Our pick-and-place robot lifts light, flat parts with a vacuum gripper. We need a vacuum suction cup set for it: two complete pads, ready to mount, and two spare cups.

1. Volume is 50,000 sets a year. The factory cost aim is 3 euros a set, packed.
2. Each pad lifts 0.2 kg straight up at 0.6 bar of vacuum, with a safety factor of 4. Vacuum can reach 0.9 bar, and no cup may come off then.
3. The smallest work face is 16 mm across. Some work is thin sheet, which must not be drawn into the air hole.
4. Station one is an M5 x 0.8 port, threaded 3.5 mm deep in a flat face. The set brings the seal. The lip stands at most 11 mm from that face. Pale parts are handled here, so no dark marks.
5. Station two is a hollow M5 x 0.8 stud, 5 mm long beyond its own gasket of 7 mm outside diameter. The lip stands at most 15 mm from the gasket. This pad handles electronics and must lead static charge to the stud.
6. Air comes through the threads; there is no room for hoses.
7. Fitters tighten the pads with a hand spanner, to 1.5 N m at most.
8. Each mounted pad weighs at most 3.5 g.
9. Operators change worn cups by hand at the gripper, without tools or glue.
10. The room is at 5 to 40 °C. Work arrives at up to 100 °C.
11. One spare cup fits station one. The other fits an existing small pick point: a hollow barb with a neck 3 mm in diameter and 2 mm long, and a head 5 mm in diameter and 1.5 mm long, on a shoulder 8 mm across. That cup lifts 10 g at 0.6 bar with the same safety factor, on faces 5 mm across. It may not overhang the shoulder or stand more than 7 mm above it.

The designer's answer:

## How wide the lip must be

Lifting 0.2 kg at a factor of 4 takes 4 × 0.2 × 9.81 = 7.8 N. At 0.06 MPa that is 131 mm², a circle 12.9 mm across. I take an effective diameter of 13 mm and a lip of 14 mm, which leaves 1 mm all round on the smallest face.

At 0.9 bar the worst pull on the cup's fixing counts the whole lip: 154 mm² × 0.09 MPa = 14 N. The other large load is the fitter's. At a usual thread friction, 1.5 N m clamps with about 1.5 / (0.2 × 0.005) = 1,500 N.

| Choice | Option | At the brief's limits | Result |
|---|---|---|---|
| Cup size | Effective 10 mm | 4.7 N | Too weak |
| | Effective 13 mm, lip 14 mm | 8.0 N | Taken |
| | Effective 16 mm | Lip wider than the 16 mm face | Leaks |
| Cup form | Bellows | 2.7 mm left for the fold at station one, and the work swings | Rejected |
| | Flat, with grooved face | 7 mm high | Taken |
| Fixing | Rubber bonded to metal | A worn lip scraps the adapter | Rejected |
| | Clamp ring | One more piece, and a tool to change it | Rejected |
| | Cup snapped over a barb | Changed by hand | Taken |
| Hexagon at station two | 10 mm flats | Pad of about 4.7 g | Too heavy |
| | 8 mm flats | Pad of about 3.0 g | Taken |

## A joint that seals, holds and still comes off

Both adapters end in the same barb: a neck 4 mm in diameter and 2 mm long, then a head 6 mm in diameter and 2 mm long. The cup's socket is a tenth smaller across, 3.6 mm at the throat and 5.4 mm in the chamber. That stretch makes the seal and keeps the cup from turning.

The head's cone starts at 3.2 mm, inside the throat, and the cup's mouth flares to 5.4 mm, so the two centre each other. A 1 mm ledge behind the head carries the pull, and its edge is rounded 0.2 mm to spare the rubber.

I estimate that the cup pulls off at about 26 N, against the 14 N worst case. The price is in fitting. The throat must stretch from 3.6 to 6 mm, and dry silicone sticks and rolls in. Barb and socket are therefore wetted with isopropanol, and the cup is pushed on with a twist.

## Keeping thin sheet out of the hole

The rim is 0.25 mm thick, and the skirt thickens inwards so that it bends first at the rim. Inside the sealing band a 0.3 mm step drops to a dished floor. Eight raised sectors stand there, each 30° wide and 0.25 mm high. The lip flattens about 0.5 mm before work meets their outer ends. They then carry the sheet, while the channels between them spread the vacuum. Sheet that sags onto them still spans the narrow channels and the 4.8 mm land round the 2 mm hole; stiffer sheet spans 8.4 mm.

## Station one: a stud in a shallow port

The stud stands 3 mm beyond the gasket, 0.5 mm short of the threaded depth. Its thread runs out into an undercut 3.8 mm in diameter and 1.1 mm long. The gasket takes 0.7 mm of that, so the thread lies wholly inside the port before the gasket is tight. The gasket's 4 mm bore keeps it captive behind the 5 mm thread.

The undercut is the weakest section. With a 1.6 mm air bore it has 9.3 mm² of metal: 1,500 / 9.3 = 160 MPa in tension, about 200 MPa with the tightening twist added. Brass C360 yields at about 310 MPa. Acetal would break, and would also insulate the pad at station two. Aluminium would be lighter, but the weight limit is met without it, and brass cuts faster and stands repeated screwing better.

Only about two turns have full diameter. They see 1,500 / (π × 4.2 × 1.65 × 0.75), some 90 MPa, in shear, against a shear yield of about 0.58 × 310 = 180 MPa, which is acceptable but leaves no reason to exceed 1.5 N m.

## Station two: a 5 mm stud in a 6.5 mm hexagon

The port has 3.2 mm of thread, then a relief 5.3 mm in diameter down to 5.7 mm. The stud's end stops 0.7 mm off the floor, so the gasket tightens before anything binds. The port's floor is 0.8 mm thick, and its side wall is thinnest at the flats, 1.35 mm. The end face is flat out to 7.8 mm, enough for the 7 mm gasket.

The short port has a cost: it needs a bottoming tap with a short lead, and a GO gauge must run through into the relief after plating.

## The small spare

Ten grams at a factor of 4 is 0.39 N. The small cup's sealing band ends at 3.1 mm, and even that circle alone gives 7.5 mm² × 0.06 MPa = 0.45 N. The lip is 4.5 mm across. A 7 mm body surrounds the barb, and a conical shoulder leads to a 3.5 mm waist. Four pips keep work off the hole.

## Pieces and how they are made

| Piece | In a set | Material | Process |
|---|---|---|---|
| Clear cup | 2 | Silicone, 50 Shore A | Compression moulded |
| Black cup | 1 | Carbon-filled antistatic silicone, 50 Shore A | Compression moulded |
| Small cup | 1 | Clear silicone, 50 Shore A | Compression moulded |
| Male adapter | 1 | Brass C360, nickel plated | Turned from 10 mm hexagon bar |
| Female adapter | 1 | Brass C360, nickel plated | Turned from 8 mm hexagon bar |
| Gasket | 1 | Nitrile with metal core | Bought |

Nitrile cups would harden in steady contact with work at 100 °C; silicone does not. In the gasket, away from the work, nitrile serves. Its metal core takes the clamp load, which would squeeze plain rubber out.

The cost aim settles two things. The three large cups share one shape, and each adapter is finished in one chucking. The thread end is cut first, then the barb is grooved behind the hexagon while the piece is still on the bar. The parted face is the barb's tip, which seals nothing.

Injection moulding of liquid silicone would be quicker per cup, but needs dearer tools and dosing plant. At 150,000 large cups a year, plain multi-cavity compression moulds suffice. They part under the rim, so no seam crosses the sealing band. The sockets are formed on pins and the cups are stripped off them, the large throat stretching by half.

## Fitting and service

Air runs from the face through the cup's hole, the adapter's bore and the thread. There are no hoses or cables.

1. Stretch the gasket over the stud into its undercut.
2. Wet the barbs and push on the clear and black cups until they meet the hexagons.
3. Let them dry, then test both pads on glass.
4. Pack the two spares.
5. At the robot, tighten each adapter by its hexagon.

A worn cup is twisted off by hand while its adapter stays in place. The new one is wetted too, and isopropanol is flammable, with a flash point of about 12 °C. Stop the robot, let the gripper cool, keep hot work and sparks away, and restart only when the barb is dry.

## Check against the brief

| Need | Verdict |
|---|---|
| 50,000 sets a year | Processes suit it; capacity to be confirmed |
| 3 euros a set | Not costed; the shared cup shape, single chuckings and simple moulds serve it, but pieces, tools, assembly and packing must be priced before release |
| 0.2 kg at a factor of 4 | To be tested: 8.0 N on 13 mm, but only 4.9 N, a factor of 2.5, if full vacuum stops at the band's 10.2 mm inner edge; unless the test shows 7.8 N, that edge must move out towards 12.9 mm |
| Cup stays on at 0.9 bar | To be tested: about 26 N estimated against 14 N; the small cup, pulled by 1.4 N, has no estimate |
| 16 mm faces | Met with the 14 mm lip, if it lands within 1 mm of centre |
| Thin sheet | To be tested, above all over the 4.8 mm land |
| Lip within 11 and 15 mm | Met: 9.5 and 13.5 mm |
| M5 port and stud | Met: 3 mm stud; port accepts 5 mm |
| No dark marks | To be tested; the cup is unpigmented |
| Static charge | To be tested; the path is carbon-filled silicone, then brass |
| Air through the threads | Met: bores of 1.6 and 2 mm |
| 1.5 N m | Met: about 200 MPa at the weakest section, against a yield of 310 MPa |
| 3.5 g a pad | Met by calculation: about 2.8 and 3.0 g |
| Cups changed by hand | To be tested: no tools or glue, but about 26 N to pull off, and isopropanol and drying time to fit |
| Temperatures | Materials met: silicone serves to about 200 °C, nitrile to about 100 °C; the stretched cup's hold is to be tested hot, and its socket made tighter if it slackens below the 14 N pull |
| Spare for station one | Met: same clear cup |
| Small spare | Lift met by calculation at 0.45 N; 6 mm high and 7 mm wide; fit on the barb to be tested, and so is the 5 mm face, where the 4.5 mm lip has only 0.25 mm to spare all round |

design.py (build123d, millimetres) builds the pieces and their assembly, and ends with product, the parts list, where each made piece names the folder of its shop programs. Its other words: bodies: what moves as one, the first standing still; joints: a tree, each at 0 in the pose drawn; holds_by: the pair that keeps a setting, or hand, or load; order: each copy with the way it comes from, and how far; show: about six seconds of the product at work; comes_out: pulls right out; beside: lies by the product; hosted: borne by the machine named in part_of; part_of: the larger machine; yearly: how many are made in a year; spec: the ratings, loads, sizes and flows of such a product; tools: tool points with their payload.

FILE: design.py
"""Compact vacuum pad set: grooved flat cups of size 13 and 4, with male and female M5 adapters."""
from math import radians, tan

from build123d import *


# Thread of both adapters: ISO 261 M5 x 0.8
THREAD_D = 5
PITCH = 0.8
FLANK_ANGLE = 30
TAP_DRILL_D = 4.2

NECK_D = 4
NECK_L = 2
HEAD_D = 6
HEAD_L = 2
HEAD_TIP_D = 3.2  # the lead-in cone starts inside the cup's throat
HEAD_CONE_ANGLE = 30  # from the end face
HEAD_R = 0.5  # blends the cone into the head
LEDGE_R = 0.2  # keeps the ledge from cutting the rubber
BARB_L = NECK_L + HEAD_L
HEAD_CONE_L = (HEAD_D - HEAD_TIP_D) / 2 * tan(radians(HEAD_CONE_ANGLE))
HEX_BREAK = 0.1  # a hexagon's chamfers start this far inside its flats

# Male adapter
MALE_AF = 10
MALE_HEX_L = 1.8
MALE_CHAMFER_ANGLE = 15
STUD_L = 3
UNDERCUT_D = 3.8  # below the thread's root
UNDERCUT_L = 1.1  # the thread runs right through into it, and lies wholly in the port before the gasket is tight
STUD_CHAMFER = (THREAD_D - UNDERCUT_D) / 2
RUN_OUT_L = STUD_CHAMFER * tan(radians(FLANK_ANGLE))  # the undercut's wall slopes like a flank
MALE_BORE_D = 1.6  # air passage; leaves the undercut wall enough for 1.5 N m
BORE_CHAMFER = 0.2
GASKET_D = 7
GASKET_BORE_D = 4  # captive behind the thread
GASKET_T = 0.7  # as tightened
MALE_HEX_Z = STUD_L + GASKET_T
UNDERCUT_Z = MALE_HEX_Z - UNDERCUT_L
MALE_SEAT_Z = MALE_HEX_Z + MALE_HEX_L

# Female adapter
FEMALE_AF = 8
FEMALE_HEX_L = 6.5
FEMALE_CHAMFER_ANGLE = 30
PORT_STUD_L = 5
PORT_DEPTH = 5.7
PORT_THREAD_L = 3.2  # full in form from the mouth right through into the relief
PORT_RELIEF_D = THREAD_D + 0.3  # DIN 76 diameter, from the thread to the floor: a long stud's end runs free in it
PORT_MOUTH_D = 5.2  # countersink
FEMALE_BORE_D = 2  # air passage

# Both cups
SOCKET_FIT = 0.9  # socket to barb, across: the stretch seals the cup and keeps it from turning
MOUTH_CHAMFER = 0.9  # lead-in that centres the cup on the barb's cone
CHAMBER_R = 0.8
BASE_R = 0.3

# Size 13 cup
LIP_D = 14
BODY_D = 9
CUP_H = 7
HOLE_D = 2
RIM_T = 0.25
SKIRT_ANGLE = 35
SKIRT_BLEND_R = 0.8
FACE_DEPTH = 1.2
BAND_D = 10.2  # inner edge of the sealing band
BAND_DROP = 0.3
STEP_D = 10
STEP_H = 0.3
LAND_D = 4.8
SECTOR_D = 8.4
SECTOR_H = 0.25
SECTOR_ANGLE = 30
SECTORS = 8

# Size 4 cup
SMALL_LIP_D = 4.5
SMALL_BODY_D = 7
SMALL_H = 6
SMALL_HOLE_D = 1.2
SMALL_RIM_T = 0.15
SMALL_BODY_H = 3.5
SHOULDER_R = 0.5
WAIST_D = 3.5
WAIST_Z = 5.1
WAIST_L = 0.3
WAIST_R = 0.4
WAIST_BLEND_R = 0.25
SMALL_FACE_DEPTH = 0.5
SMALL_BAND_D = 3.1
SMALL_BAND_DROP = 0.2
SMALL_FLOOR_D = 2.7
PIP_D = 0.6
PIP_H = 0.2
PIP_R = 0.15
PIP_CIRCLE_D = 1.9
PIPS = 4
SMALL_NECK_D = 3
SMALL_HEAD_D = 5
SMALL_HEAD_L = 1.5

# Rating of one size 13 pad: 133 mm2 at 60 kPa of vacuum, payload at a safety factor of 4
VACUUM_BAR = 0.6
PULL_N = 8
PAYLOAD_KG = 0.2

# Fitting and changing
MALE_UNSCREW = 360 * STUD_L / PITCH
FEMALE_UNSCREW = 360 * PORT_STUD_L / PITCH
CUP_PULL = BARB_L + 2
CUP_TWIST = 30

MALE_AT = (0, 0)
FEMALE_AT = (8.6, 21.5)
SPARE_AT = (8.3, -12.5)
SMALL_AT = (2, -23)
MALE_TURN = -3
FEMALE_TURN = 10
CLEAR_CUP_TURN = 15
BLACK_CUP_TURN = 18
SPARE_TURN = -8
SMALL_TURN = 33

UP = [0, 0, 1]
UNDERSIDE = Plane.XY.reverse()


def corner(section, r, z):
    """The corner of a half section at radius r and height z."""
    return section.vertices().sort_by_distance((r, z, 0))[0]


def barb_section(seat_z):
    """Half section of the neck and coned head that stand on an adapter's seat."""
    ledge_z, tip_z = seat_z + NECK_L, seat_z + BARB_L
    with BuildSketch(Plane.XZ, mode=Mode.PRIVATE) as section:
        Polygon((0, seat_z), (NECK_D / 2, seat_z), (NECK_D / 2, ledge_z), (HEAD_D / 2, ledge_z),
                (HEAD_D / 2, tip_z - HEAD_CONE_L), (HEAD_TIP_D / 2, tip_z), (0, tip_z), align=None)
        fillet(corner(section, HEAD_D / 2, tip_z - HEAD_CONE_L), HEAD_R)
        fillet(corner(section, HEAD_D / 2, ledge_z), LEDGE_R)
    return section.sketch


def hex_chamfer_section(across_flats, bottom, top, angle):
    """Half section of the two cones that take the corners off a hexagon's ends."""
    r = across_flats / 2 - HEX_BREAK
    reach = r / 4
    drop = reach * tan(radians(angle))
    with BuildSketch(Plane.XZ, mode=Mode.PRIVATE) as section:
        Polygon((r, bottom), (r + reach, bottom), (r + reach, bottom + drop), align=None)
        Polygon((r, top), (r + reach, top - drop), (r + reach, top), align=None)
    return section.sketch


def socket_section(neck_d, head_d, head_l):
    """Half section of a cup's socket: flared mouth, throat and chamber for the barb's head."""
    throat, chamber, roof = neck_d * SOCKET_FIT / 2, head_d * SOCKET_FIT / 2, NECK_L + head_l
    with BuildSketch(Plane.XZ, mode=Mode.PRIVATE) as section:
        Polygon((0, 0), (throat + MOUTH_CHAMFER, 0), (throat, MOUTH_CHAMFER), (throat, NECK_L),
                (chamber, NECK_L), (chamber, roof), (0, roof), align=None)
        fillet(corner(section, chamber, roof), CHAMBER_R)
        fillet(corner(section, chamber, NECK_L), LEDGE_R)
    return section.sketch


def make_large_cup():
    floor_z = CUP_H - FACE_DEPTH
    band_z = CUP_H - BAND_DROP
    step_z = band_z - STEP_H
    root_z = CUP_H - RIM_T - (LIP_D - BODY_D) / 2 * tan(radians(SKIRT_ANGLE))
    sector_rise = (step_z - floor_z) * (SECTOR_D - LAND_D) / (STEP_D - LAND_D)
    with BuildPart() as cup:
        # Body, skirt, sealing band, step and dished floor
        with BuildSketch(Plane.XZ) as section:
            Polygon((HOLE_D / 2, 0), (BODY_D / 2, 0), (BODY_D / 2, root_z), (LIP_D / 2, CUP_H - RIM_T),
                    (LIP_D / 2, CUP_H), (BAND_D / 2, band_z), (STEP_D / 2, step_z), (LAND_D / 2, floor_z),
                    (HOLE_D / 2, floor_z), align=None)
            fillet(corner(section, BODY_D / 2, root_z), SKIRT_BLEND_R)
            fillet(corner(section, BODY_D / 2, 0), BASE_R)
        revolve(axis=Axis.Z)
        # Sectors carry the work; the channels between them spread the vacuum
        with BuildSketch(Plane.XZ.rotated((0, 0, -SECTOR_ANGLE / 2))):
            Polygon((LAND_D / 2, floor_z - SECTOR_H), (SECTOR_D / 2, floor_z - SECTOR_H),
                    (SECTOR_D / 2, floor_z + sector_rise + SECTOR_H), (LAND_D / 2, floor_z + SECTOR_H), align=None)
        sector = revolve(axis=Axis.Z, revolution_arc=SECTOR_ANGLE, mode=Mode.PRIVATE)
        with PolarLocations(0, SECTORS):
            add(sector)
        # Socket
        revolve(socket_section(NECK_D, HEAD_D, HEAD_L), Axis.Z, mode=Mode.SUBTRACT)
    return cup.part


def make_small_cup():
    floor_z = SMALL_H - SMALL_FACE_DEPTH
    with BuildPart() as cup:
        # Body, conical shoulder, waist, lip and face
        with BuildSketch(Plane.XZ) as section:
            Polygon((SMALL_HOLE_D / 2, 0), (SMALL_BODY_D / 2, 0), (SMALL_BODY_D / 2, SMALL_BODY_H),
                    (WAIST_D / 2, WAIST_Z), (WAIST_D / 2, WAIST_Z + WAIST_L),
                    (SMALL_LIP_D / 2, SMALL_H - SMALL_RIM_T), (SMALL_LIP_D / 2, SMALL_H),
                    (SMALL_BAND_D / 2, SMALL_H - SMALL_BAND_DROP), (SMALL_FLOOR_D / 2, floor_z),
                    (SMALL_HOLE_D / 2, floor_z), align=None)
            fillet(corner(section, WAIST_D / 2, WAIST_Z + WAIST_L), WAIST_R)
            fillet(corner(section, WAIST_D / 2, WAIST_Z), WAIST_BLEND_R)
            fillet(corner(section, SMALL_BODY_D / 2, SMALL_BODY_H), SHOULDER_R)
            fillet(corner(section, SMALL_BODY_D / 2, 0), BASE_R)
        revolve(axis=Axis.Z)
        # Pips keep the work off the hole
        with BuildSketch(Plane.XY.offset(floor_z)):
            with PolarLocations(PIP_CIRCLE_D / 2, PIPS):
                Circle(PIP_D / 2)
        extrude(amount=PIP_H)
        fillet(cup.edges(Select.LAST).group_by(Axis.Z)[-1], PIP_R)
        # Socket
        revolve(socket_section(SMALL_NECK_D, SMALL_HEAD_D, SMALL_HEAD_L), Axis.Z, mode=Mode.SUBTRACT)
    return cup.part


def make_male_adapter():
    with BuildPart() as adapter:
        # Stud, M5 x 0.8, chamfered where the thread starts and where it runs out
        with BuildSketch(Plane.XZ):
            Polygon((0, 0), (THREAD_D / 2 - STUD_CHAMFER, 0), (THREAD_D / 2, STUD_CHAMFER), (THREAD_D / 2, UNDERCUT_Z - RUN_OUT_L),
                    (UNDERCUT_D / 2, UNDERCUT_Z), (0, UNDERCUT_Z), align=None)
        revolve(axis=Axis.Z)
        # Undercut that ends the thread and keeps the gasket
        with BuildSketch(Plane.XY.offset(UNDERCUT_Z)):
            Circle(UNDERCUT_D / 2)
        extrude(amount=UNDERCUT_L)
        # Hexagon for a 10 mm spanner
        with BuildSketch(Plane.XY.offset(MALE_HEX_Z)):
            RegularPolygon(MALE_AF / 2, 6, major_radius=False)
        extrude(amount=MALE_HEX_L)
        revolve(hex_chamfer_section(MALE_AF, MALE_HEX_Z, MALE_SEAT_Z, MALE_CHAMFER_ANGLE), Axis.Z, mode=Mode.SUBTRACT)
        # Barb
        revolve(barb_section(MALE_SEAT_Z), Axis.Z)
        # Air passage, countersunk at the stud's end
        with Locations(UNDERSIDE):
            CounterSinkHole(MALE_BORE_D / 2, MALE_BORE_D / 2 + BORE_CHAMFER, counter_sink_angle=90)
    return adapter.part


def make_female_adapter():
    with BuildPart() as adapter:
        # Hexagon for an 8 mm spanner
        with BuildSketch():
            RegularPolygon(FEMALE_AF / 2, 6, major_radius=False)
        extrude(amount=FEMALE_HEX_L)
        revolve(hex_chamfer_section(FEMALE_AF, 0, FEMALE_HEX_L, FEMALE_CHAMFER_ANGLE), Axis.Z, mode=Mode.SUBTRACT)
        # Barb
        revolve(barb_section(FEMALE_HEX_L), Axis.Z)
        # Port, M5 x 0.8
        with Locations(UNDERSIDE):
            CounterSinkHole(THREAD_D / 2, PORT_MOUTH_D / 2, PORT_THREAD_L, counter_sink_angle=90)
        # Thread relief
        with BuildSketch(Plane.XY.offset(PORT_THREAD_L)):
            Circle(PORT_RELIEF_D / 2)
        extrude(amount=PORT_DEPTH - PORT_THREAD_L, mode=Mode.SUBTRACT)
        # Air passage
        with Locations(Plane.XY.offset(FEMALE_HEX_L + BARB_L)):
            Hole(FEMALE_BORE_D / 2)
    return adapter.part


def make_gasket():
    with BuildPart() as gasket:
        with BuildSketch():
            Circle(GASKET_D / 2)
            Circle(GASKET_BORE_D / 2, mode=Mode.SUBTRACT)
        extrude(amount=GASKET_T)
    return gasket.part


if __name__ == "__main__":
    # A fitted cup swells by 0.2 to 0.4; all are drawn as moulded, so the barb overlaps the socket
    large_cup = make_large_cup()
    assembly = Compound(children=[
        Location((*MALE_AT, 0), (0, 0, MALE_TURN)) * make_male_adapter(),  # Male adapter-1
        Location((*MALE_AT, STUD_L)) * make_gasket(),  # Gasket-1
        Location((*MALE_AT, MALE_SEAT_Z), (0, 0, CLEAR_CUP_TURN)) * large_cup,  # Clear cup-1
        Location((*FEMALE_AT, 0), (0, 0, FEMALE_TURN)) * make_female_adapter(),  # Female adapter-1
        Location((*FEMALE_AT, FEMALE_HEX_L), (0, 0, BLACK_CUP_TURN)) * large_cup,  # Black cup-1
        Location((*SPARE_AT, 0), (0, 0, SPARE_TURN)) * large_cup,  # Clear cup-2
        Location((*SMALL_AT, 0), (0, 0, SMALL_TURN)) * make_small_cup(),  # Small cup-1
    ])

product = {
    "name": "Vacuum suction cup set",
    "yearly": 50000,
    "part_of": "pick-and-place robot's vacuum gripper",
    "pieces": {
        "Male adapter": {"folder": "male_adapter", "material": "brass C360", "finish": "nickel"},
        "Female adapter": {"folder": "female_adapter", "material": "brass C360", "finish": "nickel"},
        "Clear cup": {"folder": "large_cup", "material": "silicone", "finish": "frosted clear silicone"},
        "Black cup": {"folder": "large_cup", "material": "silicone", "finish": "black rubber"},  # a carbon-filled, antistatic silicone
        "Small cup": {"folder": "small_cup", "material": "silicone", "finish": "frosted clear silicone"},
        "Gasket": {"bought": f"M5 fitting gasket, NBR with metal core, {GASKET_BORE_D} x {GASKET_D} x {GASKET_T}",
                   "material": "rubber NBR", "finish": "black rubber", "grams": 0.08},
    },
    # Nothing is driven: the robot moves the pads and switches their vacuum.
    # A lip bends back all round until the work lies on the sectors (0.5) or pips (0.3), and has no joint for it
    "bodies": {
        "spares": ["Clear cup-2", "Small cup-1"],
        "male adapter": ["Male adapter-1", "Gasket-1"],
        "female adapter": ["Female adapter-1"],
        "clear cup": ["Clear cup-1"],
        "black cup": ["Black cup-1"],
    },
    "joints": [
        {"name": "male thread", "type": "screw", "on": "spares", "moves": "male adapter", "at": [*MALE_AT, STUD_L / 2],
         "axis": UP, "pitch": PITCH, "range": [0, MALE_UNSCREW], "hosted": True, "comes_out": True},
        {"name": "female thread", "type": "screw", "on": "spares", "moves": "female adapter", "at": [*FEMALE_AT, PORT_THREAD_L / 2],
         "axis": UP, "pitch": PITCH, "range": [0, FEMALE_UNSCREW], "hosted": True, "comes_out": True},
        # A cup snaps over its barb, turns on it against friction, and is twisted off by hand when it is worn
        {"name": "clear cup change", "type": "turn-slide", "on": "male adapter", "moves": "clear cup", "at": [*MALE_AT, MALE_SEAT_Z + NECK_L],
         "axis": UP, "range": [0, CUP_PULL], "comes_out": True, "holds_by": ["Clear cup-1", "Male adapter-1"]},
        {"name": "black cup change", "type": "turn-slide", "on": "female adapter", "moves": "black cup", "at": [*FEMALE_AT, FEMALE_HEX_L + NECK_L],
         "axis": UP, "range": [0, CUP_PULL], "comes_out": True, "holds_by": ["Black cup-1", "Female adapter-1"]},
    ],
    "beside": ["Small cup-1"],
    "tools": [
        {"on": "Clear cup-1", "at": [*MALE_AT, MALE_SEAT_Z + CUP_H], "payload_kg": PAYLOAD_KG},
        {"on": "Black cup-1", "at": [*FEMALE_AT, FEMALE_HEX_L + CUP_H], "payload_kg": PAYLOAD_KG},
    ],
    "order": [
        {"put": ["Male adapter-1", "Female adapter-1"]},
        {"put": ["Gasket-1"], "from": [0, 0, -1], "travel": MALE_HEX_Z + 1},
        # Barb and socket are wetted with isopropanol, never oil, and the cup is pushed on with a twist: dry silicone sticks and rolls in
        {"put": ["Clear cup-1"], "from": UP, "travel": CUP_PULL},
        {"put": ["Black cup-1"], "from": UP, "travel": CUP_PULL},
        {"put": ["Clear cup-2", "Small cup-1"], "from": UP, "travel": 2 * CUP_H},
    ],
    "show": [
        {"move": {"male thread": MALE_UNSCREW, "female thread": FEMALE_UNSCREW}, "seconds": 2},
        {"move": {"clear cup change.slide": CUP_PULL, "clear cup change.turn": CUP_TWIST,
                  "black cup change.slide": CUP_PULL, "black cup change.turn": CUP_TWIST}, "seconds": 1},
        {"move": {"clear cup change.slide": 0, "clear cup change.turn": 0,
                  "black cup change.slide": 0, "black cup change.turn": 0}, "seconds": 1},
        {"move": {"male thread": 0, "female thread": 0}, "seconds": 2},
    ],
    "spec": {
        "grams": 6.6,
        "mates": [["Male adapter-1", "M5"], ["Female adapter-1", "M5"]],
        "loads": [
            {"on": "Clear cup-1", "newtons": PULL_N, "way": UP, "at": [*MALE_AT, MALE_SEAT_Z + CUP_H - FACE_DEPTH]},
            {"on": "Black cup-1", "newtons": PULL_N, "way": UP, "at": [*FEMALE_AT, FEMALE_HEX_L + CUP_H - FACE_DEPTH]},
        ],
        "flows": [
            {"of": "air", "bar": -VACUUM_BAR, "in": [*MALE_AT, MALE_SEAT_Z + BARB_L + 1], "out": [*MALE_AT, 1], "bore": MALE_BORE_D},
            {"of": "air", "bar": -VACUUM_BAR, "in": [*FEMALE_AT, FEMALE_HEX_L + BARB_L + 1], "out": [*FEMALE_AT, 1], "bore": FEMALE_BORE_D},
        ],
    },
}
